We need a reception robot for the hotels we equip. It has a screen for a face, a head that turns and nods, and two short arms that wave. It greets guests, answers questions, drives about the lobby and goes back to its dock by itself. We'll own and run these robots and mend them on site, about 1,500 new ones a year. One technician with hand tools should change the battery within half an hour, and a guest's rough handling mustn't end in a new gearbox.

It must pass a 500 mm gap, stay under 950 mm tall so it never hides the clerk, and weigh less than 22 kg. Plan on 40 W average draw and four hours between charges. It should cross the lobby at 0.8 m/s, and step aside for people while still facing the guest it's talking to. Floors are level, with joints up to 3 mm, but some lobbies have stairs, and it must stop before them. Staff need one stop that cuts all movement. The head should turn 50 degrees each way and nod through 25, and the arms should lift 100 degrees from hanging. Our guest app is made for a 10.1 inch, 1280 x 800 touch screen.

Guests will touch it. A hand presses the top of the head with 100 N, and sooner or later someone leans on it with 400 N. The head may give way, but nothing may break or need resetting by hand. A 25 N sideways push at face height mustn't topple it, and children will pull the arms. The dock exists already: two sprung contacts 112 mm above the floor and 39 mm apart, charging at 16.8 V and 2.5 A, with an infrared beacon. It's all indoors, with hair and dust on the floor.

**Design reasoning**

## What the guests' hands decide

The worst load is the leaning guest. With the head fully raised, the middle of the crown lies 69 mm behind the tilt axis: 400 N x 69 mm = 28 N m. No small gearbox holds that, so the head must slip, then meet a stop. The 25 N push decides the base, and the battery goes low.

## Choices

| Question | Chosen | Alternative | Why it loses |
|---|---|---|---|
| Drive | three omni wheels | two driven wheels and castors | must turn before it moves aside; a 90 degree turn exceeds the neck's 60 |
| Structure | sheet-metal frame, loose covers | load-bearing shells | 400 N would run down through the torso's mouldings, and a cracked cover would mean a rebuild |
| Head overload | friction clutch and stop | gears fixed to the head | 28 N m / 3 = 9 N m at a worm gearbox that bears 1.8 |
| Lower plate | 6 mm steel | thinner aluminium | takes weight from the lowest place |

Castors would give a wider footing. I accept the narrower triangle for sideways travel, and add skids.

## A base that steps aside

Each 100 mm wheel has two rows of five rollers. A 32 mm roller covers 2 x asin(16/50) = 37 degrees, so ten cover the full circle. The axle runs in two 15 x 24 x 5 bearings, so the gearhead carries no weight.

The inner roller rows stand 134 mm from the middle, so the tipping edge is only 67 mm out. With the centre of gravity estimated at 280 mm, a wheel lifts at 9.81 x 67/280 = 2.3 m/s2, or at about 17 N at face height. Six skids, 5 mm above the floor, catch the robot at 3 degrees. Their screws stand on a line 140 mm out, as far as the rim, which passes over the chassis plate's ears, allows. Bearing on that line wouldn't do: a steady 25 N drops the robot onto it with 7.3 N m x 0.068 rad = 0.5 J, where 4.3 N m x 0.083 rad / 2 = 0.2 J carries it over. So the skids are 40 mm wide and bear 157 mm out. The push then brings 7.0 N m x 0.055 rad = 0.4 J, and going over takes 8.4 N m x 0.16 rad / 2 = 0.7 J. The weakest direction lies about 35 degrees to the side, between a skid and a wheel: 3.7 N m x 0.055 rad = 0.2 J against 5.9 N m x 0.114 rad / 2 = 0.3 J, and there about 26 N would carry it over. The undertray's edge is notched to pass the skids. Acceleration is held to 2 m/s2.

Six cliff sensors see the floor at least 88 mm ahead of the wheels. From 0.5 m/s the robot brakes in 63 mm, plus 10 mm for a 20 ms reaction. Faster travel is forward only, where a beam from the belly meets the floor 500 mm ahead; from 0.97 m/s the robot stops in 235 + 19 = 254 mm.

## Joints that give way

| Axis | Needed | Drive gives | Clutch slips at |
|---|---|---|---|
| Wheel, forward | 19 kg x 2 m/s2 x 0.58 x 0.05 m = 1.1 N m | 0.9 rated, 1.3 peak | none |
| Pan | 0.03 kg m2 x 5 rad/s2 = 0.15 N m, plus friction | 1.7 N m | 2.9 to 4.4 N m |
| Tilt | 2 kg within 50 mm of the axis: 1.0 N m | 1.35 N m | 2.8 to 4.2 N m |
| Flipper | 0.24 kg x 77 mm: 0.18 N m | 0.7 N m | 1.1 to 1.65 N m |

Sideways, the rear wheel alone needs 1.27 N m before rolling drag, so sideways starts must be gentler.

Springs press acetal on metal in each clutch. In a flipper, 250 N acts at mean radii of 15.8 and 6.5 mm; friction of 0.2 to 0.3 gives the slip torque. A child who swings the arm feels at most 1.65/0.192 = 9 N at the tip. Home switches and a tilt encoder find the position again after a slip.

A bar 95 mm behind the tilt axis carries two rubber buffers in slots of the yoke. After the clutch's share, each takes about 130 N. The axis lies 28 mm ahead of the ears, which keeps chin and nape clear of the neck.

The leaning guest also puts 400 N x 58 mm = 23 N m on the neck. Its bearings are 29 mm apart, so each sees 800 N sideways, and the upper one also the 400 N downward, against a 4.7 kN rating. The yoke's 50 x 4 mm foot sees about 50 MPa in bending and 50 MPa in twist, together 100 MPa against a yield near 190.

## Pieces at 1,500 a year

This volume pays for moulds but not for stamping dies, so sheet is laser-cut and bent.

| Pieces | Material | Process and what it asks |
|---|---|---|
| Covers | ABS; crown PC-ABS | moulded, port cover die-cut; walls 2.2 to 3 mm, draft, sunk screw seats |
| Sensor windows, ear light rings, inner flipper shells | PC | moulded; brow windows die-cut |
| Wheel hubs, star plates | PA6-GF30 | moulded |
| Rollers | TPU | moulded |
| Clutch gears, flipper hubs | acetal | moulded; flipper bore reamed |
| Chassis plate | S235, 6 mm | laser-cut, zinc-plated |
| Base deck, posts, rails, wheel brackets | galvanised steel, 1.5 to 3 mm | laser-cut; all but the deck bent |
| Top deck, bridge, yoke, head cheeks | 5052-H32, 3 to 4 mm | laser-cut, bent; bearing and motor bores reamed afterwards |
| Bearing housings, pan shaft | 6061-T6 | turned |
| Wheel axles, shoulder shafts | free-cutting steel | turned |
| Tilt pivots | stainless 303 | turned |
| Battery trays | PC-ABS V0 | moulded |

Motors, bearings, springs, display, computer, sensors, loudspeaker and the 14.4 V, 15 Ah pack are bought.

## Leads through a turning neck

The computer sits behind the screen, so the display ribbon crosses no joint. Power, CAN, sound and tilt leads pass up the hollow pan shaft. Clips on the pan axis at 500 and 682 mm spread the twist between them, and a bow of cable takes the nod. A screw head running in a slot stops the neck just past its range, so a slipping clutch can't wind up the harness.

One contact of the stop button opens the motor relay and turns off the transistors in series with it. The relay then lays a resistor across the motor rail, which brakes the wheels.

## Assembly and repair

Wheel modules go on the chassis plate, followed by the base deck with its posts, then battery and skirt. The bridge, with shoulder and neck drives fitted, joins the top deck and lands on the posts. Yoke and head follow, then surrounds, shells, flippers and undertray.

The back shell alone opens the fuses and the three boards in the body. Its three leads have loops, so it can stand behind the robot. Wheels come off outward, once undertray, skids and rim are off.

## Check against the brief

- Gap of 500 mm: met, 421 mm over the flippers.
- Height under 950 mm: met, 848 mm, and about 860 with the head raised.
- Mass under 22 kg: met by estimate, 19 kg; to be weighed.
- Four hours at 40 W: met, 216 Wh / 40 W = 5.4 h from a new pack, and 4.3 h once it has aged to 80% of its capacity.
- Speed of 0.8 m/s: met forward, 0.97 m/s; held to 0.5 m/s in other directions.
- Stepping aside: met; it moves sideways without turning, and the rear wheel's 0.84 m/s covers the 0.5 m/s allowed.
- Stairs: distances suffice on paper; to be tested on dark and glossy floors.
- Joints of 3 mm: skids clear them by 2 mm; sideways crossing on the small rollers is to be tested.
- Stop: all seven drives are cut; to be tested.
- Motion: met; pan 60 degrees each way (50 asked), nod 30 in all (25), flippers 120 forward (100).
- Screen and dock contacts: met, 10.1 inch with 1280 x 800, and contacts 112 mm up and 39 mm apart; finding the dock by its beacon is to be tested.
- 100 N and 400 N on the head: joints calculated, covers to be tested. A hand can make the head slip.
- 25 N push: not shown yet. By calculation a steady 26 N carries it over the skids in the weakest direction, only 4% above the need. At rest on them it takes about 32 N there. The centre of gravity is an estimate, so it has to be measured, the sum repeated and the push tested; if it falls short, the robot needs wider skids or more weight low down. A wheel lifts sooner, which guests will notice.
- Battery in half an hour: to be timed. Both shells and the clamp must come off, 16 screws in all. This is the weakest point for repair.
- Arms pulled by children: not met yet. Clutches slip in the swing; an outward pull isn't relieved, and is to be tested, as is the clutches' life. The tip of a fully lifted arm is 495 mm + 192 mm / 2 = 591 mm up, and there a steady 26 N x 720 mm / 591 mm = 32 N can bring the robot down on a child. Each flipper must come off its hub at a lower pull, outward or lengthwise. The catch between them has to be worked out, and its pull set by test; staff then push the flipper back on. The brief bars resetting by hand after a load on the head, so the buyer must say whether the arms may need it.
- Gearboxes: clutches spare those of neck, head and arms (the head's sees 4.2/3 = 1.4 N m and bears 1.8; the neck's sees 4.4/3 = 1.5 and the arms' 1.65, and these bear 2). The wheels have none, so the torque at which their rollers skid must be compared with what the gearhead bears, and a hard shove is to be tested.
- Hair and dust: the undertray covers the drives, but is open round wheels and skids; to be tested.
- Volume: processes suit 1,500 a year; not costed.

The model that follows doesn't have the flippers that come off yet. They hold up its release, because without them the robot can fall on a guest.

design.py (build123d, millimetres) builds the pieces and their assembly, and ends with product, the parts list, where each made piece names the folder of its shop programs. Its other words: bodies: what moves as one, the first standing still; joins: how the copies of a body hold; joints: a tree, each at 0 in the pose drawn; couples: gears, screws, belts and cables; rolls: how it runs on the floor; cables: drawn only; order: each copy with the way it comes from, and how far; show: about six seconds of the product at work; along: threaded on before the wire is fixed; yearly: how many are made in a year; spec: the ratings, loads, sizes and flows of such a product; drives: what moves each axis; tolerances: datums, sizes and fits that matter, by piece. Part 1 of 5:

FILE: design.py
"""Reception robot: a screen head that pans and tilts, two flippers, and a base on three omni wheels.

It faces -y. Angles round the body count from the front toward +x, its left side.
"""
from functools import cache
from math import acos, asin, copysign, cos, degrees, hypot, pi, radians, sin, sqrt, tan

from build123d import *


# ---- Mouldings, sheet and screws
WALL, BIG_WALL = 2.5, 3
SEAM, SHELL_SEAM, HORN_SEAM = 0.3, 0.7, 1.6  # gap between neighbouring covers; round the front and the back shell; across, between their horns and the collar
LAP, LAP_GAP = 3, 0.15  # half laps behind the seams
BOND = 0.1  # glue line
DRAFT, PIN_DRAFT = 1, 0.6
BOSS_D, PILOT_D = 6.5, 2.35  # for 2.9 thread-forming screws
WELL_D, WELL_WALL = 11.5, 2  # sunk seat of an M3 screw
M3, M4, M5, M6, M3_CLEAR, M4_CLEAR, M5_CLEAR = 3, 4, 5, 6, 3.4, 4.5, 5.5
M3_WIDE = 4  # in mouldings whose screws lie far apart
DRIVER_WAY = 8  # hole through which an M3 screw and its driver pass
DOWEL, DOWEL_ANGLES = (3, 8), (0, 180)  # dowels of a bearing housing
REAMED, DOWEL_PLAY = 0.02, 0.07  # grip of a dowel and play of a motor's pilot; play of a dowel in the sheet, within which a housing settles on its motor's shaft
CLINCH_HOLE = {M3: 4.2, M4: 5.4}  # sheet that is thinner than its screw takes a clinch nut
STANDOFF_HOLE, STANDOFF_H = 4.2, 8
THIN, SHEET, PLATE = 1.5, 2, 3
PCB = 1.6
HOUSING_PLAY, SHAFT_FIT = 0.03, 0.005  # a bearing's outer ring slides into its seat; its inner ring is pressed on, k6
END_PLAY = 0.3  # the land between two bearings is so much shorter than shoulder and circlip allow
SNAP_BARB, SNAP_SILL = 0.6, 3  # depth of a catch, and its height over the floor
LEAD_IN = 0.3  # chamfer on turned edges

# ---- Base covers: sections as (radius, height, corner radius)
RIM_Z, BAND_Z0, BAND_Z1, SKIRT_TOP = 47, 98.5, 123, 203
SKIRT_LINE = [(189.5, BAND_Z0), (180, 145, 100), (144, SKIRT_TOP, 4), (138, SKIRT_TOP)]
RIM_LINE = [(158, RIM_Z), (183, RIM_Z, 6), (189.7, 76, 80), (191.7, BAND_Z0 + 2)]
RIM_PLAY = 0.7  # round the foot of the skirt
TRAY_Z = 10
TRAY_LINE = [(0, TRAY_Z), (136, TRAY_Z, 16), (166, RIM_Z - 2)]
BAND_END, DOCK_END, BAND_LIP = 10, 80, 3  # y at which the band and the dock panel end
BAND_KEY = (12, 3.5)  # width and depth of the skirt's point, which centres the band
NOTCH_W, NOTCH_H = 24, 9  # openings of the cliff sensors
CLIFF_ANGLES, CLIFF_R = (34, 86, 154, 206, 274, 326), 171  # one on each side of each wheel
CLIFF_AIM, CLIFF_PIN = 60, 7.5  # they look so many degrees outward from plumb; place of the pin that clocks each
FIX_ANGLES = (13.5, 94, 128, 232, 266, 346.5)  # screws of rim, tray and sensor ring
RIM_FIX_R, TRAY_FIX_R, RING_FIX_R = 171, 114, 153
PILLAR_ANGLES, PILLAR_R, PILLAR_H = (0, 85, 130, 230, 275), 124, 110
SHELF_Z, SHELF_R0, SHELF_R1 = 103, 144, 178  # sensor ring
SENSOR_R, SENSOR_BOSS = 156, 8
EYE_D, EYE_XS, EYES_AT = 6, (4.5, -4.5), (0, -20, -2)  # emitter and receiver of a range sensor, from its screw
BOOT, BOOT_L, BOOT_LEAN = (19, 10), 8.1, 11.5  # a soft boot parts them as far as the window, which presses it by 0.3
FRONT_ANGLES, REAR_ANGLES, DOCK_ANGLES = range(-87, 88, 29), range(122, 239, 29), (137, 166, 194, 223)
RANGE_ANGLES = (*FRONT_ANGLES, *REAR_ANGLES)
CONTACT_ANGLES, CONTACT_Z = (174, 186), 112

# ---- Torso: plan sections as (height, half width, half depth, fullness across, fullness in depth)
TORSO = [(160, 130, 104, 2.2, 4), (169, 148, 123, 2.2, 4.3), (183, 159, 138, 2.2, 4.6), (203, 165, 147, 2.2, 4.9),
         (231, 167, 152, 2.2, 5), (272, 168, 154, 2.2, 5), (330, 169, 156, 2.2, 5), (390, 169, 157, 2.2, 4.7),
         (445, 168, 156, 2.2, 4.2), (490, 166, 152, 2.2, 3.6), (525, 163, 146, 2.1, 3.1), (553, 157, 135, 2.1, 2.7),
         (574, 148, 122, 2, 2.4), (591, 134, 107, 2, 2.2), (603, 118, 92, 2, 2)]
COLLAR_EDGE = (522, 523, 526, 536, 558, 582, 591)  # its height at each 15 degrees from the front
COLLAR_BULGE = [(-0.15, -3.5), (0, 0), (0.16, 2.8), (0.34, 3.6), (0.56, 1), (0.78, -1.2), (1, 0)]  # (share of the way to the neck, rise)
COLLAR_FOCUS = 420  # the collar's seam points at this height
COLLAR_BORE, COLLAR_FIX, COLLAR_RIB_ANGLES = 158, (86, 30), (0, 15, 30, 45, 60)
NECK_R, NECK_Z = 111, 576
SURROUND_Z = 364
SURROUND_EDGE = [(0, 156), (36, 161), (66, 176), (88, 195), (100, 220), (105, 260), (105.5, 310), (105.5, 365), (104.5, 420), (102.5, 470),
                 (95, 510), (80, 536), (59, 555), (31, 567), (0, 570)]  # (half width, height) of the seam round a side surround
LIGHT_LENS, PIR_LENS = (452, 16), (401, 21)  # (height, diameter)
CHEST_Y, CHEST_PITCH, LENS_PLAY = -142, 34, 0.5  # seat of the chest sensors
GRILLE_Z, GRILLE_D, GRILLE_PITCH, GRILLE_HOLE = 331, 88, 4.6, 2.3
SPEAKER_Y, SPEAKER_PITCH, SPEAKER_FLANGE = -138, 63, 0.8
SPEAKER_BOX_D, SPEAKER_BOX_L = 80, 100
SLOT_Z, SLOT_L, SLOT_H = 246, 122, 12
BELLY_Y, BELLY_PITCH = -130, 144
BELLY_AIM = 30  # the middle beam looks so many degrees down, and meets the floor 500 ahead of the front wheels
PORT_Z, PORT_Y, PORT_W, PORT_H, PORT_R, PORT_FIX = 285, 144, 120, 40, 7.5, 52
SWITCH_X, SWITCH_HOLE, JACK_X, JACK_HOLE = -24, (19.2, 13), 24, 8.2  # cut-outs of a 21 x 15 rocker switch and a 5.5 x 2.1 jack
BUTTON_Z, BUTTON_Y, BUTTON_SEAT, BUTTON_HOLE = 480, 155.5, 32, 16.2  # stop button for a 16 mm panel hole

# ---- Head, about the axis of its ears: sections as (y, half width, crown height, upper corner, lower corner, their radii)
HEAD_Y, HEAD_Z, HEAD_LIFT = 17, 722, 6  # the head looks up by HEAD_LIFT degrees
AXIS_LEAD = 28  # it nods about an axis ahead of the ears, so that chin and nape both stay 12 clear of the neck
TILT_Y, TILT_Z = HEAD_Y - AXIS_LEAD * cos(radians(HEAD_LIFT)), HEAD_Z + AXIS_LEAD * sin(radians(HEAD_LIFT))
HOOD = [(0, 134, 125, 95, 95, 8, 8), (-45, 132.5, 122.5, 88, 94, 10, 19), (-90, 130, 117, 80, 92.5, 12, 28)]
FACE_Y, GLASS_Y, HOOD_Y = -104, -96, HOOD[-1][0]
SCREEN_W, SCREEN_H, SCREEN_Z, SCREEN_BEVEL = 221, 138, -2, 6
DISPLAY = (229, 149, 6.5)  # outline of a 10.1 inch 16:10 panel
DISPLAY_RIBS, DISPLAY_PLAY = (102, 45), 0.3  # x and z of the ribs that locate it
BROW_WINDOWS = [(-86, 86, 14), (-39, 88, 14), (13, 88, 14), (39, 88, 14), (86, 85, 17)]  # (x, z, diameter)
BROW_BEVEL, BROW_SLIT = 1, (-49.5, 87, 1, 8)  # rim of each window; (x, z, width, height)
PIN_HOLES = [(-25, 93, 3), (-25, 82, 2), (0, -97, 3), (42, -101, 1.6)]
BEZEL_FIX = [(-50, 102), (50, 102), (-121, 0), (121, 0), (-50, -88), (50, -88)]
BROW_Y, BROW_Z, BROW_BOARD, BROW_FIX, BROW_PLUG = -93, 85.5, (186, 19), 62, (-8, -1)
INSERT_W, INSERT_L, INSERT_Z, INSERT_LEAN = 141, 100, 118, 4  # its rim lies about this height, and falls to the back by so many degrees
INSERT = [(-54, 121.7, 111.3), (-27, 123.9, 114.1), (0, 125, 116.1), (17, 123.8, 114.9), (34, 120.3, 111), (51, 114.1, 104.3)]  # (y, height in the middle, at the sides)
EAR_R, SIDE_R, SIDE_X, EAR_X, EAR_FLOOR = 59, 90.5, 134, 143, 118
EAR_BOARD_X, EAR_BOARD_D, EAR_BOARD_BORE = 123, 100, 24
EAR_FIX_R, EAR_FIX_ANGLES, EAR_CABLE = 30, (60, 180, 300), (0, 36)
CAP_R, CAP_X, CAP_SNAP_R = 48.5, 134, 7
NECK_SLOT = [(-19, -61, 17), (19, -61, 17), (22, 0), (19, 49, 17), (-19, 49, 17), (-22, 0)]
SHROUD_R, SHROUD_TOP, SHROUD_WEB, SHROUD_FIX_R = 109.5, 594.5, 580, 96
SHROUD_MARK, SHROUD_MARK_DEPTH = 7, 0.5  # the recess in its front: degrees each way

# ---- Frame
CHASSIS_Z, CHASSIS_T, CHASSIS_R = 16, 6, 134
SKID, SKID_SEAT = (40, 11), 6  # a glide that hangs 5 over the floor, and catches the robot when it has tipped 3 degrees; its thickness under the screw
SKID_R, SKID_EAR, SKID_ANGLES = 146, 18, (16, 104, 136, 224, 256, 344)
DECK_Z, DECK_R = 78, 180
DECK_TOP = DECK_Z + PLATE
TOP_DECK_Z, TOP_DECK_Y, TOP_DECK_LIP = 448, 113.5, 26
POST_X, POST_Y, POST_W, POST_D = 62, 110, 38, 24
POST_H = TOP_DECK_Z - DECK_TOP
POST_PITCH, POST_FIX = 14, 14  # between the screws of a pair; from the web to the end screws
FRAME_X = 134  # outer face of side rails and bridge
RAIL_ZS, RAIL_H = (235, 335), 22
SIDE_BRACE_ZS, REAR_BRACE_ZS = (326, 378), (150, 215)  # heights of their screws
FRONT_FIX_X, BACK_FIX_X, LIP_FIX_Z = 118, 104, 434
BRIDGE_Z, BRIDGE_W, BRIDGE_FOOT, FOOT_FIX = 551, 126, 28, (115, 50)
BRIDGE_TABLE, BRIDGE_LIP = (108, 83), 22  # half sizes of its top, whose long edges are folded down
SURROUND_FIX = [(-37, 470), (37, 470), (0, RAIL_ZS[1])]  # (y, z), behind the flipper
BATTERY, BATTERY_Y = (140, 40, 114), 6  # the pack stands on edge in one tray, and wears another as its cap
PACK_TRAY_H, PACK_TRAY_WALL, PACK_PLAY = 20, 1.8, 0.4
PACK_PEG, PACK_PEG_HOLE, PACK_PEGS = (4, 9), 4.5, [(60, 0), (-60, 0)]  # they locate one tray in the deck, and the other in the clamp
PACK_PAD, PACK_PAD_FITTED = (100, 30, 8), 5.5
PACK_TOP = DECK_TOP + BATTERY[2] + 2 * WALL
CLAMP_Z, CLAMP_X, CLAMP_W, CLAMP_FIX = PACK_TOP + PACK_PAD_FITTED, 73, 32, (82, 10)
BOARD, BOARD_FIX, BOARD_X = (72, 112), (25, 47), 59
BOARD_WINDOW = (40, 78, 8)  # in the sheet under each board, for air and less weight
MOTOR_PLUGS = {"motor 1": (-31, -27), "motor 2": (-31, -1), "motor 3": (-31, 25), "rail": (-3, -49.5), "control": (-8, 51), "bus out": (10, 51),
               **{f"sensors {k + 1}": (31, 14 * k - 32) for k in range(5)}}
BODY_PLUGS = {"motor 1": (-31, -30), "motor 2": (-31, -10), "motor 3": (-31, 10), "motor 4": (-31, 30), "rail": (-2, -49.5), "bus in": (-9, 51), "bus out": (9, 51),
              "sensors 1": (31, -32), "sensors 2": (31, -18), "sensors 3": (31, -4), "home 1": (31, 11), "home 2": (31, 21), "home 3": (31, 31)}
POWER_PLUGS = {"battery": (0, 49), "thermistor": (-14, 50), "main switch": (-29, 35), "stop switch": (21, -20), "base rail": (8, 17), "body rail": (8, 1),
               "dock": (-30, 22), "jack": (-30, 12), "control": (-31, -12), "computer": (-10, -50), "amplifier": (14, -50)}
BODY_BOARD_Y, AMPLIFIER_AT, AMPLIFIER_FIX = -52, (-50, 69), (22, 14)
BASE_GROMMET, TOP_GROMMET = (20, 15, 25, 2), (30, 24, 37, 2.2)  # (hole, bore, flange, its thickness)
BASE_GROMMET_R, BASE_GROMMET_ANGLES, TOP_GROMMET_AT = 108, (104, 230, 348), (36, 22)
CABLE_CLAMP_ZS, RISER_Y = (270, 350), POST_Y - 10
# P-clips as (bundle, from its middle to the screw). Two on the pan axis keep the twist between them; one in the head and one on the back shell spare sockets and tabs
NECK_CLIP, HEAD_CLIP, STOP_CLIP = (7, 11.5), (6, 11), (4, 10)
CLIP_W, CLIP_T, CLIP_LEGS, CLIP_WASHER = 10, 1.2, 2.6, (3.2, 7, 0.5)
NECK_CLIP_ZS, YOKE_PILLAR_H, HEAD_PILLAR_H, STOP_CLIP_AT = (500, 682), 40, 20, (-40, 141, 470)
CLIP_BRACKET_Y, CLIP_BRACKET_W, CLIP_BRACKET_FIX = NECK_CLIP[0] / 2 + CLIP_T, 16, [(-NECK_CLIP[1], y) for y in (20, 30)]
STOP_PLUG_AT, STOP_SOCKET, STOP_PLUG = (36, 92), (12, 18, 12), (7, 12, 8)  # where the halves of the stop button's connector meet on the top deck; their sizes

# ---- Wheel drive, along its axle from the gearhead's face
WHEEL_ANGLES, WHEEL_R, MOTOR_R = (60, 180, 300), 50, 114  # the motors' length keeps the wheels 12 further out than the rim hides from above
ROLLERS, ROLLER_CIRCLE, ROLLER_L, ROLLER_PIN = 5, 40.5, 32, (3, 40)
ROLLER_BUSH, BUSH_PROUD, PIN_GRIP = (3, 6, 6), 0.4, 0.04  # the bushes stand proud of a roller and take its thrust; the plates pinch its pin
ROWS, STAR_T, STAR_R, STAR_BORE, STAR_FIX_R = (20, 40), 4, 47.6, 38.2, 25
BRACKET_W, BRACKET_FLANGE, BRACKET_FIX = 70, 23, (27, -14)
GEARHEAD_PILOT, GEARHEAD_FIX_R = 22, 14  # face of a 36 mm planetary gearhead
WHEEL_FIX_R, WHEEL_FIX_ANGLES, AXLE_FIX_R = 23, (25, 155, 205, 335), 12.5
WHEEL_BEARING, WHEEL_BEARING_ZS, WHEEL_SET_Z = (15, 24, 5), (7, 18), 15  # 6802
# Turned pieces: (start, outside steps, inside steps), each step (diameter, where it ends); grooves (diameter, width, where it ends)
WHEEL_JOURNAL, WHEEL_SEAT = WHEEL_BEARING[0] + SHAFT_FIT, WHEEL_BEARING[1] + HOUSING_PLAY
WHEEL_HOUSING = (PLATE, [(54, 10), (30, 23)], [(35, 7), (WHEEL_SEAT, 12 + END_PLAY), (21.5, 18), (WHEEL_SEAT, 23)])
WHEEL_AXLE = (4, [(WHEEL_JOURNAL, 23), (17.6, 24.5), (32, 28.5), (10, 31)], [(8, 21.5)])
WHEEL_GROOVE = (14.3, 1.1, WHEEL_BEARING_ZS[0])  # DIN 471

# ---- Shoulder, along its axis from the gear motor's face, y toward the flipper's tip
SHOULDER_Z = 495
FLIPPER_L, FLIPPER_W, FLIPPER_ROOT, FLIPPER_TAPER = 230, 154, 38, 0.19
FLIPPER_FLOOR, FLIPPER_SEAM, FLIPPER_RISE, FLIPPER_SINK, FLIPPER_WALL = 41, 54, 31, 6, 2.2
FLIPPER_PEG_YS, PEG_D, PEG_GRIP = (34, 140), 3.6, 7
FLIPPER_SNAP_AT = [(42, 25), (28, 118)]
FLIPPER_STUB = (0, 80, FLIPPER_FLOOR + WALL + 0.5)  # end of the outer shell's sprue, which stays as a prop
HOME_R, MAGNET = 58, (10, 3)  # it gives 10 mT at the home switch
HUB_Z, HUB_D, HUB_FIX_R, HUB_PAD, FLIPPER_RIB_X = 32, 37, 14, 3.5, 17
HUB_SLEEVE, HUB_LAND_R = (16, 16), 14.5  # diameter and length of the sleeve that bears a tug at the tip; the hub rubs outside this radius
# A clutch: disc springs as (bore, outside, thickness, fitted height) lie between two keyed washers, and press one of them on acetal; the nut is run up against a shoulder.
# The outer washer is thicker than the springs' travel, so that the free stack stands on its seat.
CLUTCH_WASHER_T, CLUTCH_FLATS, CLUTCH_FLAT_L = 2, 0.8, 7  # depth and length of the two flats that key the washers
FLIPPER_SPRING = (10.2, 20, 0.5, 0.7)  # two in series, each pressed from 1.15, give 250 N: the hub slips at 1.1 to 1.65 N m, and the gearhead bears 2
HUB_SEAT, HUB_SEAT_END = 10, HUB_Z + HUB_SLEEVE[1] + 2 * CLUTCH_WASHER_T + 2 * FLIPPER_SPRING[3]
SHOULDER_BEARING, SHOULDER_BEARING_ZS, SHOULDER_SET_Z = (12, 21, 5), (10.5, 24), 18.5  # 6801
SHOULDER_JOURNAL, SHOULDER_SEAT = SHOULDER_BEARING[0] + SHAFT_FIT, SHOULDER_BEARING[1] + HOUSING_PLAY
SHOULDER_HOUSING = (PLATE, [(64, 9), (36, 29)], [(48, 6.5), (SHOULDER_SEAT, 15.5 + END_PLAY), (18.5, 24), (SHOULDER_SEAT, 29)])
SHOULDER_SHAFT = (7.8, [(SHOULDER_JOURNAL, 29), (14.6, 30), (34, HUB_Z), (HUB_SEAT, HUB_SEAT_END), (8, 65)], [(6, 21.5)])
SHOULDER_GROOVE, CLUTCH_THREAD, CLUTCH_RELIEF = (11.5, 1.1, SHOULDER_BEARING_ZS[0]), (8, 1.25), (6.3, 2, HUB_SEAT_END + 2)  # DIN 471; M8
SHOULDER_FIX_R = 27.5
SPUR_OFFSET, SPUR_BOSS, SPUR_FIX_R = 7, 12, 15.5  # face of a 37 mm spur gearhead

# ---- Neck; pan sizes count from the bridge's top, tilt sizes from the inside of a yoke leg
MODULE, PINION_TEETH, WHEEL_TEETH, GEAR_W, BACKLASH = 1.25, 20, 60, 8, 0.15
GEAR_CENTRES = MODULE * (PINION_TEETH + WHEEL_TEETH) / 2
PINION_HUB, PINION_L, PINION_BORES = 5, 18, (6, 8)  # of the pan and of the tilt
PINION_BUSH = (12, 14, 4, 20)  # bore, outside, length and flange of the bush that carries a pinion's outer end, and two thirds of its load
PINION_STEPS = [(16, PINION_HUB), (MODULE * (PINION_TEETH + 2), PINION_HUB + GEAR_W), (PINION_BUSH[0] - 0.05, PINION_L)]
PINION_PLATE = [(7, -10.5, 6), (31, 11, 5), (31, 22, 4)]  # half its outline
PINION_POSTS, PINION_POST_D, PINION_POST_HS = [(25, 16), (-25, 16)], 7.1, (22, 20)
PAN_BEARING, PAN_BEARING_ZS = (35, 47, 7), (-32, -3)  # 6807
PAN_FLANGE, PAN_TOP, PAN_GEAR_Z = (20, 24), 105, 10
# The pan's clutch: three nested wave washers, each pressed from 4.8, hold the gear between flange and keyed washer with 300 N.
# It slips at 2.9 to 4.4 N m, which is 1.5 at most at the gearhead.
PAN_WAVE, PAN_WAVES, GEAR_SEAT, SUPPORT_RING = (43.5, 51.6, 0.6, 2.4), 3, 42, (42.1, 52, 2.5)
PAN_WASHER_Z = PAN_FLANGE[0] - PLATE - CLUTCH_WASHER_T
PAN_WAVE_Z = PAN_WASHER_Z - PAN_WAVE[3] - (PAN_WAVES - 1) * PAN_WAVE[2]
SUPPORT_Z = PAN_WAVE_Z - SUPPORT_RING[2]
GEAR_SEAT_Z, GEAR_FLATS_END, GEAR_GROOVE = 5, PAN_WASHER_Z + CLUTCH_WASHER_T + 0.5, (39.5, 1.85, SUPPORT_Z + 0.1)  # DIN 471
PAN_JOURNAL, PAN_SEAT = PAN_BEARING[0] + SHAFT_FIT, PAN_BEARING[1] + HOUSING_PLAY
PAN_HOUSING = (-32, [(56, 0), (79, 4)], [(PAN_SEAT, END_PLAY - 25), (44, -23), (37, -5), (44, -3), (PAN_SEAT, 4)])
PAN_SHAFT = (-37, [(PAN_JOURNAL, 4), (38.6, GEAR_SEAT_Z), (GEAR_SEAT, PAN_FLANGE[0]), (58, PAN_FLANGE[1]), (35, PAN_TOP)], [(18, PAN_TOP - 1.2), (22.2, PAN_TOP)])
PAN_GROOVE = (33, 1.6, PAN_BEARING_ZS[0])  # DIN 471
PAN_FIX_R, FLANGE_FIX_R, YOKE_FIX_R, YOKE_THREAD, PAN_HOME_R = 34, 24.5, 14, 10, 48
# The head of a screw in the shaft runs in a slot of the housing, and so stops the neck 3 degrees past its range however the gear has slipped
PAN_STOP_Z, PAN_SLOT_W, PAN_SLOT_FLOOR, PAN_SLOT_END_D, PAN_SLOT_ENDS = -14, 12, -9, 11, (-61.5, 61.5)
ENCODER_MAGNET = (6, 2.5)
DISH_Z, YOKE_Z = BRIDGE_Z + PAN_FLANGE[1], BRIDGE_Z + PAN_TOP
DISH_LINE = [(17.7, DISH_Z), (57, DISH_Z, 40), (94, 589, 10), (103.5, 589)]
WAVE = (12.8, 15.6, 0.2, 1)  # wave washer behind the driven side's bearing: bore, outside, thickness, and height when pressed from 1.9
SHIM = (10, 15.9, 1)  # under the wave washer; chosen in steps of 0.1 from the measured spans of yoke and cheeks
YOKE_T, YOKE_X, YOKE_TOP, YOKE_BORE = 4, 42, 758, 20  # YOKE_X: inside of the driven leg
IDLE_X = YOKE_X + SHIM[2] + WAVE[3]
YOKE_LEG = [(-32, YOKE_Z), (18, YOKE_Z), (18, 672, 4), (98, 678, 12), (98, YOKE_TOP, 12), (-32, YOKE_TOP, 21)]
YOKE_SPACER_AT, YOKE_WINDOW = (30, 751), (40, 714, 42, 46)  # (y, z); (y, z, width, height) in the idle leg
TILT_BEARING, TILT_BEARING_Z = (8, 16, 5), 4  # 688
TILT_JOURNAL, TILT_SEAT = TILT_BEARING[0] + SHAFT_FIT, TILT_BEARING[1] + HOUSING_PLAY / 2
TILT_HOUSING = (-5, [(34, 0), (YOKE_BORE - 0.04, 11)], [(14, TILT_BEARING_Z), (TILT_SEAT, 11)])
# From the middle of the head:
CHEEK_X, TILT_GEAR_X, SECTOR_HUB_X, SECTOR_RIM_R, SECTOR_LAND = 70, 53, 64, 33, (12, 15)  # the sector rubs on the cheek between these radii
TILT_SPRING = (12.2, 25, 0.7, 1)  # pressed from 1.6 it gives 580 N: the head slips at 2.8 to 4.2 N m, which is 1.4 at the worm gearbox, and that bears 1.8
SECTOR_SEAT, SECTOR_SEAT_END = 12, SECTOR_HUB_X - 2 * CLUTCH_WASHER_T - TILT_SPRING[3]
TILT_THREAD, TILT_RELIEF = (10, 1), (8.6, 1.6, SECTOR_SEAT_END)
TILT_PIVOT = (42.5, [(TILT_JOURNAL, IDLE_X + TILT_BEARING_Z + TILT_BEARING[2]), (TILT_THREAD[0], SECTOR_SEAT_END), (SECTOR_SEAT, CHEEK_X + PLATE), (27, 77)], [(6.1, 44.2)])
TILT_FIX_R, PIVOT_FIX_R = 13.5, 10
# A bar ties the cheeks together behind the axis. Its two buffers run in slots of the yoke's legs, and take 125 N each from a guest who leans on the head.
TILT_STOP_R, TIE_D, TIE_THREAD, BUFFER_D, BUFFER_L = 95, 12, 12, 15, 12
WORM_FIX = [(x, y) for x in (-35, 13) for y in (-15, 15)]  # face of a 58 x 40 worm gearbox
CHEEK_H, CHEEK_BACK, CHEEK_TAB, CHEEK_FIX, CHEEK_DOWEL_Z, NAPE_FIX_Z = 72, 80, 22, (CHEEK_X + 14, 26), 16, 14
BRACKET_Y = HOOD_Y + WALL  # front of the display bracket
COMPUTER_FIX, RIBBON_Z, DISPLAY_PAD_X, FOAM = (45, 31), -47, 98, (64, 30, 3)

PAN_RANGE, TILT_RANGE, FLIPPER_RANGE = (-60, 60), (-10 - HEAD_LIFT, 20 - HEAD_LIFT), (-20, 120)

X, Y, Z = Vector(1, 0, 0), Vector(0, 1, 0), Vector(0, 0, 1)
THIRDS, OTHER_THIRDS, CORNERS = (90, 210, 330), (30, 150, 270), (45, 135, 225, 315)


# ======== Sketches and features that several pieces share
def polar(r, angle, z=0):
    """A point round the body."""
    return Vector(r * sin(radians(angle)), -r * cos(radians(angle)), z)


def bolt_circle(r, angles, z=0):
    return [Vector(r * cos(radians(a)), r * sin(radians(a)), z) for a in angles]


def lifted(points, z):
    return [Vector(*p, z) for p in points]


def four(x, y, z=0):
    return [Vector(i * x, j * y, z) for i in (1, -1) for j in (-1, 1)]


def facing(at, way):
    return Plane(at, z_dir=way).location


def across(y):
    """A sketch plane at y whose axes are x and z."""
    return Plane.XZ.offset(-y)


def outline(points, plane=Plane.XY):
    """A face through (u, v) or (u, v, corner radius)."""
    face = Face(Wire.make_polygon([p[:2] for p in points]))
    for u, v, *radius in points:
        if radius:
            face = face.fillet_2d(radius[0], [face.vertices().sort_by_distance((u, v, 0))[0]])
    return plane * face


def inset(line, by):
    """An open line of (u, v, corner radius), moved to its left."""
    ways = [Vector(b[0] - a[0], b[1] - a[1]).normalized() for a, b in zip(line, line[1:])]
    moved = []
    for (u, v, *radius), a, b in zip(line, ways[:1] + ways, ways + ways[-1:]):
        shift = Z.cross(a + b) * (by / (1 + a.dot(b)))
        moved.append((u + shift.X, v + shift.Y, *(r - by if a.cross(b).Z > 0 else r + by for r in radius)))
    return moved


def walled(line, wall, plane=Plane.XZ):
    """The section of a wall that lies left of an open line."""
    return outline(line + inset(line, wall)[::-1], plane)


def folded(line, t, plane):
    """The section of a sheet that lies left of an open line, bent at an inside radius of t."""
    left = [(b[0] - a[0]) * (c[1] - b[1]) > (b[1] - a[1]) * (c[0] - b[0]) for a, b, c in zip(line, line[1:], line[2:])]
    return walled([line[0], *((*p, t + t * turn) for p, turn in zip(line[1:], left)), line[-1]], t, plane)


def spun(points):
    return Solid.revolve(outline(points, Plane.XZ), 360, Axis.Z)


def peg(at, way, d, length, draft=0):
    """A round of diameter d at its start, which widens along its way by the draft."""
    plane = Plane(at, z_dir=way)
    if not draft:
        return Solid.make_cylinder(d / 2, length, plane)
    return Solid.make_cone(d / 2, d / 2 + length * tan(radians(draft)), length, plane)


def pad(plane, w, h, r, length, draft=0):
    """A rounded block that rises from a plane and widens by the draft."""
    grow = length * tan(radians(draft))
    ends = [outline([(i * (w / 2 + g), j * (h / 2 + g), r + g) for i, j in ((1, 1), (-1, 1), (-1, -1), (1, -1))], plane.offset(z)) for z, g in ((0, 0), (length, grow))]
    return Solid.make_loft([end.outer_wire() for end in ends], True) if draft else Solid.extrude(ends[0], plane.z_dir * length)


def boss(tip, way, length):
    return peg(tip, way, BOSS_D, length, DRAFT)


def pilot(tip, way, depth):
    return peg(tip, way, PILOT_D, depth, -PIN_DRAFT)


def well(foot, way, length, share=0):
    """A sunk screw seat: its outside (share 0) or its hollow (share 1)."""
    return peg(foot + way * WALL * share, way, WELL_D - 2 * WELL_WALL * share, length, DRAFT)


def well_hollow(foot, way, length, hole=M3_CLEAR):
    return well(foot, way, length, 1) + peg(foot, way, hole, WALL)


def snap_tab(t, length):
    """The springy half of a loop snap. The floor that it holds to is z = 0, and the catch stands at +x."""
    return pad(Plane((-t / 2, 0, 0.5), X, Z), t, 10, 0.3, length, PIN_DRAFT) - snap_eye(5)


def snap_eye(length):
    return pad(Plane((-3, 0, SNAP_SILL + 2.5), Y, X), 5.2, 5, 0.3, length, DRAFT)


def snap_catch():
    """Its barb leads in at 25 degrees, and lets go at 60."""
    post = pad(Plane((1.6, 0, 7), X, -Z), 2.4, 6, 0.3, 8, DRAFT)
    barb = [(1, SNAP_SILL - 0.55), (-SNAP_BARB, SNAP_SILL + 0.37), (-SNAP_BARB, 4.5), (0.5, 6.9), (1, 6.9)]
    return post + Solid.extrude(outline(barb, across(-2)), Y * 4)


def snap_window():
    """The hole in the floor through which the barb is moulded."""
    return pad(Plane((-0.7, 0, 0), X, -Z), 1.9, 5, 0.05, WALL + 1, DRAFT)


def ring(points):
    return Wire([Edge.make_spline(points, periodic=True, parameters=list(range(len(points) + 1)))])


def sunk(rings, depth, lid):
    """Rings of points, moved into their surface. The last ring stays flat, and sinks by depth only if lid is set."""
    moved = []
    for i, row in enumerate(rings):
        below, above, points = rings[max(i - 1, 0)], rings[min(i + 1, len(rings) - 1)], []
        for j, p in enumerate(row):
            out = (row[(j + 1) % len(row)] - row[j - 1]).cross(above[j] - below[j]).normalized()
            if row is not rings[-1]:
                points.append(p - out * depth)
            elif lid:
                points.append(p - (out + Z) * (depth / (1 + out.Z)))
            else:
                points.append(p - (out - Z * out.Z) * (depth / (1 - out.Z ** 2)))
        moved.append(points)
    return moved


def closed(side, foot_z):
    """A solid within a flowing side, closed by a flat top and a flat foot."""
    top, hem = (Wire([edge]) for edge in side.edges().sort_by(SortBy.LENGTH)[-2:])
    foot = hem.transform_geometry(Matrix([[0.8, 0, 0, 0], [0, 0.8, 0, 0], [0, 0, 1e-9, foot_z]]))
    return Solid(Shell([Face(foot), *Shell.make_loft([foot, hem], True).faces(), side, Face(top)])).fix()


def stepped(start, steps, side):
    """(radius, z) along the outside (side 1) or the bore (side -1) of a turned piece, with its edges chamfered."""
    points = []
    for k, (d, end) in enumerate(steps):
        r = d / 2
        opens = k == 0 or (d - steps[k - 1][0]) * side > 0
        closes = k == len(steps) - 1 or (d - steps[k + 1][0]) * side > 0
        points += [(r - side * LEAD_IN, start), (r, start + LEAD_IN)] if opens else [(r, start)]
        points += [(r, end - LEAD_IN), (r - side * LEAD_IN, end)] if closes else [(r, end)]
        start = end
    return points


def turned(start, outside, inside):
    """The half section of a turned piece: solid, bored through, or with a blind bore."""
    end = outside[-1][1]
    if not inside:
        bore = [(0, start), (0, end)]
    elif inside[-1][1] < end:
        d, floor = inside[-1]
        bore = stepped(start, inside, -1)[:-2] + [(d / 2, floor), (0, floor), (0, end)]
    else:
        bore = stepped(start, inside, -1)
    return outline(stepped(start, outside, 1) + bore[::-1], Plane.XZ)


def gear(teeth, first=0):
    """An involute spur gear of 20 degrees, with a tooth at the angle first."""
    pitch = MODULE * teeth / 2
    base, root, tip = pitch * cos(radians(20)), pitch - 1.25 * MODULE, pitch + MODULE

    def at(r, tooth, side):
        roll = acos(min(base / r, 1))
        half = (pi * MODULE / 2 - BACKLASH) / (2 * pitch) + tan(radians(20)) - radians(20) - tan(roll) + roll
        angle = radians(first) + 2 * pi * tooth / teeth + side * half
        return Vector(r * cos(angle), r * sin(angle))

    low, edges = max(base, root), []
    for k in range(teeth):
        for side in (-1, 1):
            edges.append(Edge.make_three_point_arc(at(low, k, side), at(pitch, k, side), at(tip, k, side)))
            if root < low:
                edges.append(Edge.make_line(at(root, k, side), at(low, k, side)))
        edges += [Edge.make_three_point_arc(at(tip, k, -1), at(tip, k, 0), at(tip, k, 1)), Edge.make_line(at(root, k, 1), at(root, k + 1, -1))]
    return Face(Wire(edges))


# ======== The skin, from which the covers are cut; depth sinks a surface, gap widens a seam
def torso_row(z):
    low, high = next((a, b) for a, b in zip(TORSO, TORSO[1:]) if z <= b[0])
    return [u + (v - u) * (z - low[0]) / (high[0] - low[0]) for u, v in zip(low[1:], high[1:])]


def torso_radius(angle, z):
    wide, deep, p, q = torso_row(z)
    r = wide
    for _ in range(30):
        r /= (abs(r * sin(radians(angle)) / wide) ** p + abs(r * cos(radians(angle)) / deep) ** q) ** (1 / q)
    return r


def torso_depth(x, z):
    wide, deep, p, q = torso_row(z)
    return deep * (1 - abs(x / wide) ** p) ** (1 / q)


@cache
def torso_skin(depth=0):
    rings = [[polar(torso_radius(a, z), a, z) for a in range(270, 630, 10)] for z, *_ in TORSO]
    side = Face.make_surface_from_array_of_points([row + row[:1] for row in sunk(rings, depth, lid=False)], tol=0.05, min_deg=3, max_deg=3)
    return closed(side, 140 + depth)


def collar_rings():
    rings = []
    for share, rise in COLLAR_BULGE:
        rings.append([])
        for angle in range(195, 555, 15):
            z = COLLAR_EDGE[min(angle % 180, -angle % 180) // 15]
            r = torso_radius(angle, z)
            inward, upward, lift = NECK_R - r, NECK_Z - z, rise / 65
            rings[-1].append(polar(r + share * inward + lift * upward, angle, z + share * upward - lift * inward))
    return rings


@cache
def collar_skin(depth=0):
    return closed(Shell.make_loft([ring(row) for row in sunk(collar_rings(), depth, lid=True)]).face(), 400 + depth)


@cache
def collar_seam(gap=0, wider=0):
    """On the shells it is wider across, and upright at the sides, so that their horns slide past the collar."""
    edge = [p + X * wider * p.X / FRAME_X for p in collar_rings()[1]]
    rays = [(Vector(p.X if wider else 0, 0, COLLAR_FOCUS), p) for p in edge[-2:] + edge[:-2]]
    return Solid.make_loft([ring([focus + (p - focus) * ((z - focus.Z) / (p.Z - focus.Z)) - Z * 1.4 * gap for focus, p in rays]) for z in (470, 680)], True)


@cache
def surround_seam(gap=0, side=1):
    """It narrows outward by the draft."""
    edge = [Vector(0, y, z) for y, z in SURROUND_EDGE] + [Vector(0, -y, z) for y, z in SURROUND_EDGE[-2:0:-1]]
    outs = [((after - p).normalized() + (p - before).normalized()).cross(X).normalized() for before, p, after in zip(edge[-1:] + edge, edge, edge[1:] + edge[:1])]
    ends = [[p + X * side * x + out * (gap + (152 - x) * tan(radians(DRAFT))) for p, out in zip(edge, outs)] for x in (110, 260)]
    return Solid.make_loft([Wire([Edge.make_spline(points, periodic=True)]) for points in ends], True)


@cache
def skirt_skin(depth=0):
    """The skirt's flare, carried on upward into the torso."""
    (r0, z0), knee, (r1, z1, _) = SKIRT_LINE[:3]
    line = inset([(2 * r0 - knee[0], 2 * z0 - knee[1]), knee, (2 * r1 - knee[0], 2 * z1 - knee[1])], depth)
    return spun([(0, line[0][1]), *line, (0, line[-1][1])])


def band_zone(end, side, top, gap=0):
    """What the band (side -1) or the dock panel (side 1) takes of the skirt; its ends lean for draft."""
    y, low = end - side * gap, BAND_Z0 - 10
    section = [(y, low), (y + side * (top - low) * tan(radians(3)), top + gap), (side * 260, top + gap), (side * 260, low)]
    width, depth = BAND_KEY
    key = outline([(0, BAND_Z1 + gap - depth), (1.5 * width, BAND_Z1 + gap + 2 * depth), (-1.5 * width, BAND_Z1 + gap + 2 * depth)], across(0))
    return Solid.extrude(outline(section, Plane.YZ.offset(-260)), X * 520) - Solid.extrude(key, Y * -270)


def barrel(y, wide, high, upper, lower, upper_r, lower_r, depth=0):
    """A section of the head: straight sides between two arcs."""
    wide, high, upper, lower = wide - depth, high - depth, upper - 0.6 * depth, lower - 0.7 * depth
    with BuildSketch(across(y)) as section:
        with BuildLine():
            ThreePointArc((-wide, upper), (0, high), (wide, upper))
            Line((wide, upper), (wide, -lower))
            ThreePointArc((wide, -lower), (0, -high), (-wide, -lower))
            Line((-wide, -lower), (-wide, upper))
        make_face()
        fillet(section.vertices().group_by(Axis.Y)[-1], upper_r - depth)
        fillet(section.vertices().group_by(Axis.Y)[0], lower_r - depth)
    return section.sketch.face()


@cache
def hood_skin(depth=0):
    with BuildPart() as hood:
        loft([barrel(*row, depth) for row in HOOD])
        if depth:
            split(bisect_by=across(HOOD_Y + depth), keep=Keep.BOTTOM)
    return hood.part


@cache
def nape_skin(depth=0):
    with BuildPart() as nape:
        revolve(barrel(*HOOD[0], depth).split(Plane.XY, Keep.BOTTOM), Axis.X, 180)
    return nape.part


@cache
def bezel_skin(depth=0):
    with BuildPart() as bezel:
        loft([barrel(*HOOD[-1], depth), barrel(FACE_Y + depth, *HOOD[-1][1:], depth + 0.8)], ruled=True)
        fillet(bezel.edges().group_by(Axis.Y)[0], 3.5 - depth)
        loft([outline([(i * (SCREEN_W / 2 + g), SCREEN_Z + j * (SCREEN_H / 2 + g), 8 + g) for i, j in ((1, 1), (-1, 1), (-1, -1), (1, -1))], across(y))
              for y, g in ((FACE_Y, SCREEN_BEVEL + 1.1 * depth), (GLASS_Y, 1.1 * depth))], ruled=True, mode=Mode.SUBTRACT)
    return bezel.part


def ear_seams(gap=0):
    return [peg(X * side * (SIDE_X - 20), X * side, 2 * (SIDE_R - 20 * tan(radians(35)) + gap), 70, 35) for side in (1, -1)]


@cache
def insert_seam(gap=0):
    """A seat of 45 degrees, with an upright flat at the back for the gate."""
    rim = Plane.XY.offset(INSERT_Z).rotated((-INSERT_LEAN, 0, 0))
    seat = Solid.make_loft([Wire([Edge.make_ellipse(INSERT_W / 2 + z + 1.4 * gap, INSERT_L / 2 + z + 1.4 * gap, rim.offset(z))]) for z in (-20, 30)], True)
    return seat + pad(Plane((0, INSERT_L / 2 - 10, INSERT_Z - 10)), 6 + 2 * gap, 20.4 + 2 * gap, 0.5, 10)


def insert_skin(depth=0):
    x, low = INSERT_W / 2 + 4, 60
    with BuildPart() as dome:
        for y, middle, sides in INSERT:
            with BuildSketch(across(y)):
                with BuildLine():
                    ThreePointArc((-x, sides - depth), (0, middle - depth), (x, sides - depth))
                    Polyline((x, sides - depth), (x, low), (-x, low), (-x, sides - depth))
                make_face()
        loft()
    return dome.part


def neck_slot(gap=0):
    return Solid.extrude(outline([(x + copysign(gap, x), y + gap * y / 50, *r) for x, y, *r in NECK_SLOT], Plane.XY.offset(-100)), Z * -80)


@cache
def flipper_skin(side, depth=0):
    """The flattened egg of the outer (side 1) or the inner (side -1) flipper shell."""
    half_l, half_w = FLIPPER_L / 2 - 1.2 * depth, FLIPPER_W / 2 - depth
    turns = [pi * k / 10 for k in range(11)]
    points = [Vector(half_w * sin(t) * (1 + FLIPPER_TAPER * cos(t)), FLIPPER_L / 2 - FLIPPER_ROOT - half_l * cos(t)) for t in turns]
    egg = Edge.make_spline(points, [X * half_w * (FLIPPER_TAPER + way) for way in (1, -1)], parameters=turns, scale=False)
    body = Solid.revolve(Face(Wire([egg, Edge.make_line(egg @ 1, egg @ 0)])), 360, Axis.Y)
    return body.transform_geometry(Matrix([[1, 0, 0, 0], [0, 1, 0, 0], [0, 0, (FLIPPER_RISE - depth) / half_w, FLIPPER_SEAM - side * FLIPPER_SINK]]))


# ======== Where the joints and the fixings lie
HALF_TURN = Rot(0, 0, 180)
WHEELS = [Rot(0, 0, a) * Plane((0, -MOTOR_R, WHEEL_R), X, -Y).location for a in WHEEL_ANGLES]
SHOULDERS = [turn * Plane((FRAME_X - PLATE, 0, SHOULDER_Z), -Y, X).location for turn in (Rot(), HALF_TURN)]
PAN = Pos(0, 0, BRIDGE_Z)
PAN_MOTOR = Pos(0, GEAR_CENTRES, BRIDGE_Z - PLATE) * HALF_TURN
TILT_MOTOR = Plane((YOKE_X, TILT_Y + GEAR_CENTRES, TILT_Z), Z, X).location
PINION_SEATS = [motor * HALF_TURN for motor in (PAN_MOTOR, TILT_MOTOR)]  # y points away from the gear
HEAD = Pos(0, HEAD_Y, HEAD_Z) * Rot(-HEAD_LIFT, 0, 0)
CHEEKS = [HEAD * Plane((0, -AXIS_LEAD, 0), Y, X * side).location for side in (1, -1)]
EAR_SEAT = Pos(AXIS_LEAD, 0) * HALF_TURN  # on a cheek
EARS = [cheek * EAR_SEAT for cheek in CHEEKS]
YOKE_LEGS = [Plane((x, TILT_Y, TILT_Z), Y, X * x).location for x in (YOKE_X, -IDLE_X)]
POSTS = [turn * Pos(side * POST_X, -POST_Y, DECK_TOP) for turn in (Rot(), HALF_TURN) for side in (1, -1)]
BATTERY_BAY = Pos(0, BATTERY_Y) * Rot(0, 0, 90)
POWER_BOARD = Pos(BOARD_X, 0, DECK_Z + STANDOFF_H)
DRIVE_BOARD = Pos(-BOARD_X, 0, DECK_Z + STANDOFF_H)
BODY_BOARD = Pos(0, BODY_BOARD_Y, TOP_DECK_Z + STANDOFF_H) * Rot(0, 0, -90)
AMPLIFIER = Pos(*AMPLIFIER_AT, TOP_DECK_Z + STANDOFF_H)
SPEAKER = Plane((0, SPEAKER_Y, GRILLE_Z), X, -Y).location
PORT = Plane((0, PORT_Y, PORT_Z), -X, Y).location
BUTTON = Plane((0, BUTTON_Y, BUTTON_Z), -X, Y).location
COMPUTER = HEAD * Plane((0, BRACKET_Y + STANDOFF_H, 0), -X, Y).location
YOKE_PILLAR = Plane((-IDLE_X, -NECK_CLIP[1], NECK_CLIP_ZS[1]), -Y, X).location
HEAD_PILLAR = COMPUTER * Pos(*COMPUTER_FIX, PCB)  # in place of one of its screws
BROW = HEAD * Plane((0, BROW_Y + PCB, BROW_Z), X, -Y).location


def spots(places, points):
    """The points of each place, in the frame of the whole."""
    return [(place * Pos(p)).position for place in places for p in points]


def shell_fixings(x, side):
    """Where the front (side -1) or the back shell (side 1) meets the side rails and the top deck."""
    levels = [*((POST_Y + SHEET, z) for z in RAIL_ZS), (TOP_DECK_Y, LIP_FIX_Z)]
    return [Vector(i * x, side * y, z) for y, z in levels for i in (1, -1)]


def bracket_fixings(z, wheels=WHEELS):
    return spots(wheels, [(i * BRACKET_FIX[0], z - WHEEL_R, BRACKET_FIX[1]) for i in (1, -1)])


def post_fixings(z, posts=POSTS):
    return spots(posts, [(i * POST_PITCH / 2, POST_FIX, z - DECK_TOP) for i in (1, -1)])


def spur_fixings(z=0):
    return [p - Y * SPUR_OFFSET for p in bolt_circle(SPUR_FIX_R, (30, 150, 210, 330), z)]


def contact_seats():
    """The charging contacts stand square on the dock panel."""
    (r0, z0), (r1, z1, _) = SKIRT_LINE[:2]
    r = r0 + (r1 - r0) * (CONTACT_Z - z0) / (z1 - z0)
    return [Rot(0, 0, a) * Plane((0, -r, CONTACT_Z), X, (0, z0 - z1, r0 - r1)).location for a in CONTACT_ANGLES]


CHEST_TIPS = [Vector(i * CHEST_PITCH / 2, CHEST_Y, z) for z, _ in (LIGHT_LENS, PIR_LENS) for i in (1, -1)]
BELLY_TIPS = [Vector(i * BELLY_PITCH / 2, BELLY_Y, SLOT_Z) for i in (1, -1)]
SPEAKER_TIPS = spots([SPEAKER], four(SPEAKER_PITCH / 2, SPEAKER_PITCH / 2, SPEAKER_FLANGE))
SKIDS = [polar(SKID_R, a) for a in SKID_ANGLES]
BASE_GROMMETS = [polar(BASE_GROMMET_R, a) for a in BASE_GROMMET_ANGLES]
FLIPPER_SNAPS = [Pos(side * x, y, FLIPPER_FLOOR + WALL) * turn for x, y in FLIPPER_SNAP_AT for side, turn in ((1, Rot()), (-1, HALF_TURN))]
EAR_SNAPS = [turn * Pos(CAP_SNAP_R, 0, EAR_FLOOR + WALL) for turn in (Rot(), HALF_TURN)]
BRIDGE_LEG_FIX = [*bolt_circle(SHOULDER_FIX_R, THIRDS), *((y, SHOULDER_Z - z) for y, z in SURROUND_FIX[:2])]
BRIDGE_TOP_FIX = [*bolt_circle(PAN_FIX_R, THIRDS), *four(*COLLAR_FIX), (0, -PAN_HOME_R - 10)]
COLLAR_PAD = Vector(0, torso_radius(180, COLLAR_EDGE[0]) + 0.3, COLLAR_EDGE[0] + 0.3)
HOME_TIP = Vector(158, 0, SHOULDER_Z - HOME_R - 10)
TOUCH_TIPS = [Vector(i * 22, 0, 113) for i in (1, -1)]


# ======== Base covers
def wheel_windows(z, height, depth, draft=0):
    return [pad(Plane(polar(MOTOR_R + ROWS[0] - 13 + depth / 2, a, z), polar(1, a + 90), Z), 2 * WHEEL_R + 7, depth, 9, height, draft) for a in WHEEL_ANGLES]


def cliff_notches(gap=0):
    return [pad(Plane(polar(CLIFF_R + 14, a, RIM_Z + NOTCH_H + gap), polar(1, a + 90), -Z), NOTCH_W + 2 * gap, 46 + 2 * gap, 1, NOTCH_H + 1, 3) for a in CLIFF_ANGLES]

def make_undertray():
    feet = [polar(TRAY_FIX_R, a, CHASSIS_Z) for a in FIX_ANGLES]
    with BuildPart() as tray:
        revolve(walled(TRAY_LINE, WALL))
        add([well(p, -Z, CHASSIS_Z - TRAY_Z - 1) for p in feet])
        add([well_hollow(p, -Z, 10, M3_WIDE) for p in feet], mode=Mode.SUBTRACT)
        add(wheel_windows(TRAY_Z - 1, 45, 60, 2), mode=Mode.SUBTRACT)
        add([pad(Plane(polar(SKID_R + 10, a, TRAY_Z - 1), polar(1, a), Z), SKID[0] + 23, SKID[0] + 2, 3, 45, 2) for a in SKID_ANGLES], mode=Mode.SUBTRACT)  # open at the tray's edge, which so passes the skids
    return tray.part


def make_lower_rim():
    feet = [polar(RIM_FIX_R, a, DECK_Z) for a in FIX_ANGLES]
    with BuildPart() as rim:
        revolve(walled(RIM_LINE, BIG_WALL))
        add(peg(Z * (BAND_Z0 - SEAM), Z, 2 * (SKIRT_LINE[0][0] + RIM_PLAY), 5, 10), mode=Mode.SUBTRACT)  # rebate for skirt and band, with a lead-in
        add([well(p, -Z, DECK_Z - RIM_Z - 1) for p in feet])
        add([well_hollow(p, -Z, 30, M3_WIDE) for p in feet], mode=Mode.SUBTRACT)
        add(wheel_windows(RIM_Z - 1, BIG_WALL + 2, 49) + cliff_notches(), mode=Mode.SUBTRACT)
    return rim.part


def make_skirt():
    feet = [polar(PILLAR_R, a, DECK_TOP + PILLAR_H) for a in PILLAR_ANGLES]
    with BuildPart() as skirt:
        revolve(walled(SKIRT_LINE, BIG_WALL))
        split(bisect_by=Plane.XY.offset(BAND_Z0))
        with BuildSketch(Plane.XY.offset(SKIRT_TOP)):  # lugs for the pillars
            with Locations(*[Rot(0, 0, a) * Pos(0, -PILLAR_R - 4) for a in PILLAR_ANGLES]):
                RectangleRounded(22, 24, 2)
        extrude(amount=-BIG_WALL)
        add([well(p, Z, SKIRT_TOP - 1 - p.Z) for p in feet])
        add([well_hollow(p, Z, 15) for p in feet], mode=Mode.SUBTRACT)
        for end, side in ((BAND_END, -1), (DOCK_END, 1)):
            add(band_zone(end, side, BAND_Z1, BOND), mode=Mode.SUBTRACT)
            add(band_zone(end, side, BAND_Z1 + BAND_LIP, BOND) & skirt_skin(BIG_WALL / 2 - BOND), mode=Mode.SUBTRACT)
    return skirt.part


def skirt_window(end, side):
    """A dark strip that fills a notch of the skirt, with a lip behind the skirt's edge."""
    with BuildPart() as window:
        add(band_zone(end, side, BAND_Z1) & skirt_skin())
        add(band_zone(end, side, BAND_Z1 + BAND_LIP) & skirt_skin(BIG_WALL / 2))
        add(skirt_skin(BIG_WALL), mode=Mode.SUBTRACT)
        split(bisect_by=Plane.XY.offset(BAND_Z0))
    return window.part


def make_band_window():
    return skirt_window(BAND_END, -1)


def make_dock_window():
    with BuildPart() as window:
        add(skirt_window(DOCK_END, 1))
        with Locations(*contact_seats()):
            Hole(M4_CLEAR / 2, 2 * BIG_WALL)
    return window.part


def make_sensor_ring():
    feet = [polar(RING_FIX_R, a, DECK_TOP) for a in FIX_ANGLES]
    tips = [polar(SENSOR_R, a, SHELF_Z + WALL + SENSOR_BOSS) for a in (*RANGE_ANGLES, *DOCK_ANGLES)]
    with BuildPart() as carrier:
        revolve(walled([(SHELF_R0 - 0.4, SHELF_Z - 2.5), (SHELF_R0, SHELF_Z), (SHELF_R1, SHELF_Z)], WALL))
        add([well(p, Z, SHELF_Z + 1 - DECK_TOP) for p in feet] + [boss(p, -Z, SENSOR_BOSS + 1) for p in tips])
        add([pad(Plane(polar(SENSOR_R + 13, a, SHELF_Z + WALL) + polar(side * 10, a + 90), polar(1, a + 90), Z), 1.6, 10, 0.5, 2)
             for a in (*RANGE_ANGLES, *DOCK_ANGLES) for side in (1, -1)])  # ribs that aim each sensor
        add([well_hollow(p, Z, 30, M3_WIDE) for p in feet] + [pilot(p, -Z, SENSOR_BOSS + 0.5) for p in tips], mode=Mode.SUBTRACT)
    return carrier.part


def make_sensor_boot():
    with BuildPart() as boot:
        with BuildSketch():
            SlotOverall(*BOOT)
        extrude(amount=BOOT_L + 2, taper=DRAFT)
        split(bisect_by=Plane.XY.offset(BOOT_L).rotated((-BOOT_LEAN, 0, 0)), keep=Keep.BOTTOM)
        add([peg(X * x, Z, EYE_D - 0.3, BOOT_L + 2, 3) for x in EYE_XS], mode=Mode.SUBTRACT)
    return boot.part


# ======== Torso covers
def torso_seams(more=0):
    return [collar_seam(SEAM + more, HORN_SEAM + more), surround_seam(SHELL_SEAM + more, 1), surround_seam(SHELL_SEAM + more, -1), skirt_skin(-2 * SEAM - more)]


def shell_rebates(more=0):
    """Where the shells lie on the lips of the surrounds."""
    return [surround_seam(LAP + 2 * SHELL_SEAM + more, side) & torso_skin(BIG_WALL / 2 - more) for side in (1, -1)]


@cache
def torso_half():
    """The plain front wall of the torso, between collar, surrounds and skirt."""
    with BuildPart() as half:
        add(torso_skin())
        split(bisect_by=across(-SHELL_SEAM / 2))
        for cut in (*torso_seams(), *shell_rebates(), torso_skin(BIG_WALL)):
            add(cut, mode=Mode.SUBTRACT)
    return half.part


def grille_holes():
    count = round(GRILLE_D / GRILLE_PITCH)
    grid = [Vector(GRILLE_PITCH * (i + j % 2 / 2), SPEAKER_Y, GRILLE_Z + GRILLE_PITCH * j * sqrt(3) / 2) for i in range(-count, count) for j in range(-count, count)]
    return [p for p in grid if hypot(p.X, p.Z - GRILLE_Z) < GRILLE_D / 2 and all((p - tip).length > BOSS_D for tip in SPEAKER_TIPS)]


def belly_slot(grow):
    with BuildPart() as slot:
        with BuildSketch(across(BELLY_Y)):
            with Locations((0, SLOT_Z)):
                SlotOverall(SLOT_L + 2 * grow, SLOT_H + 2 * grow)
        extrude(amount=40)
    return slot.part


def front_moulding():
    tips = shell_fixings(FRONT_FIX_X, -1) + CHEST_TIPS + BELLY_TIPS + SPEAKER_TIPS
    with BuildPart() as shell:
        add([boss(p, -Y, 35) for p in tips])
        add(torso_skin(BIG_WALL / 3), mode=Mode.INTERSECT)
        add(torso_half())
        add([*(pilot(p, -Y, torso_depth(p.X, p.Z) + p.Y - BIG_WALL - 1) for p in tips), belly_slot(0),
             peg((0, CHEST_Y, LIGHT_LENS[0]), -Y, LIGHT_LENS[1] + LENS_PLAY, 20)], mode=Mode.SUBTRACT)
        disc = peg((0, SPEAKER_Y - 12, GRILLE_Z), -Y, GRILLE_D + 14, 12)
        grille = (shell.part & disc) - [peg(p, -Y, GRILLE_HOLE, 30) for p in grille_holes()]
        add(disc, mode=Mode.SUBTRACT)
        add(grille)
    return shell.part


def make_front_shell():
    with BuildPart() as shell:
        add(front_moulding())
        add(peg((0, CHEST_Y, PIR_LENS[0]), -Y, PIR_LENS[1] + LENS_PLAY, 20), mode=Mode.SUBTRACT)
    return shell.part


def button_seat(depth=0):
    return peg((0, BUTTON_Y - depth, BUTTON_Z), -Y, BUTTON_SEAT - 2 * depth, 6, 3)


def port_recess(depth=0):
    return pad(Plane(PORT).offset(-depth), PORT_W + 1 + 2 * depth, PORT_H + 1 + 2 * depth, 8 + depth, 25, 3)
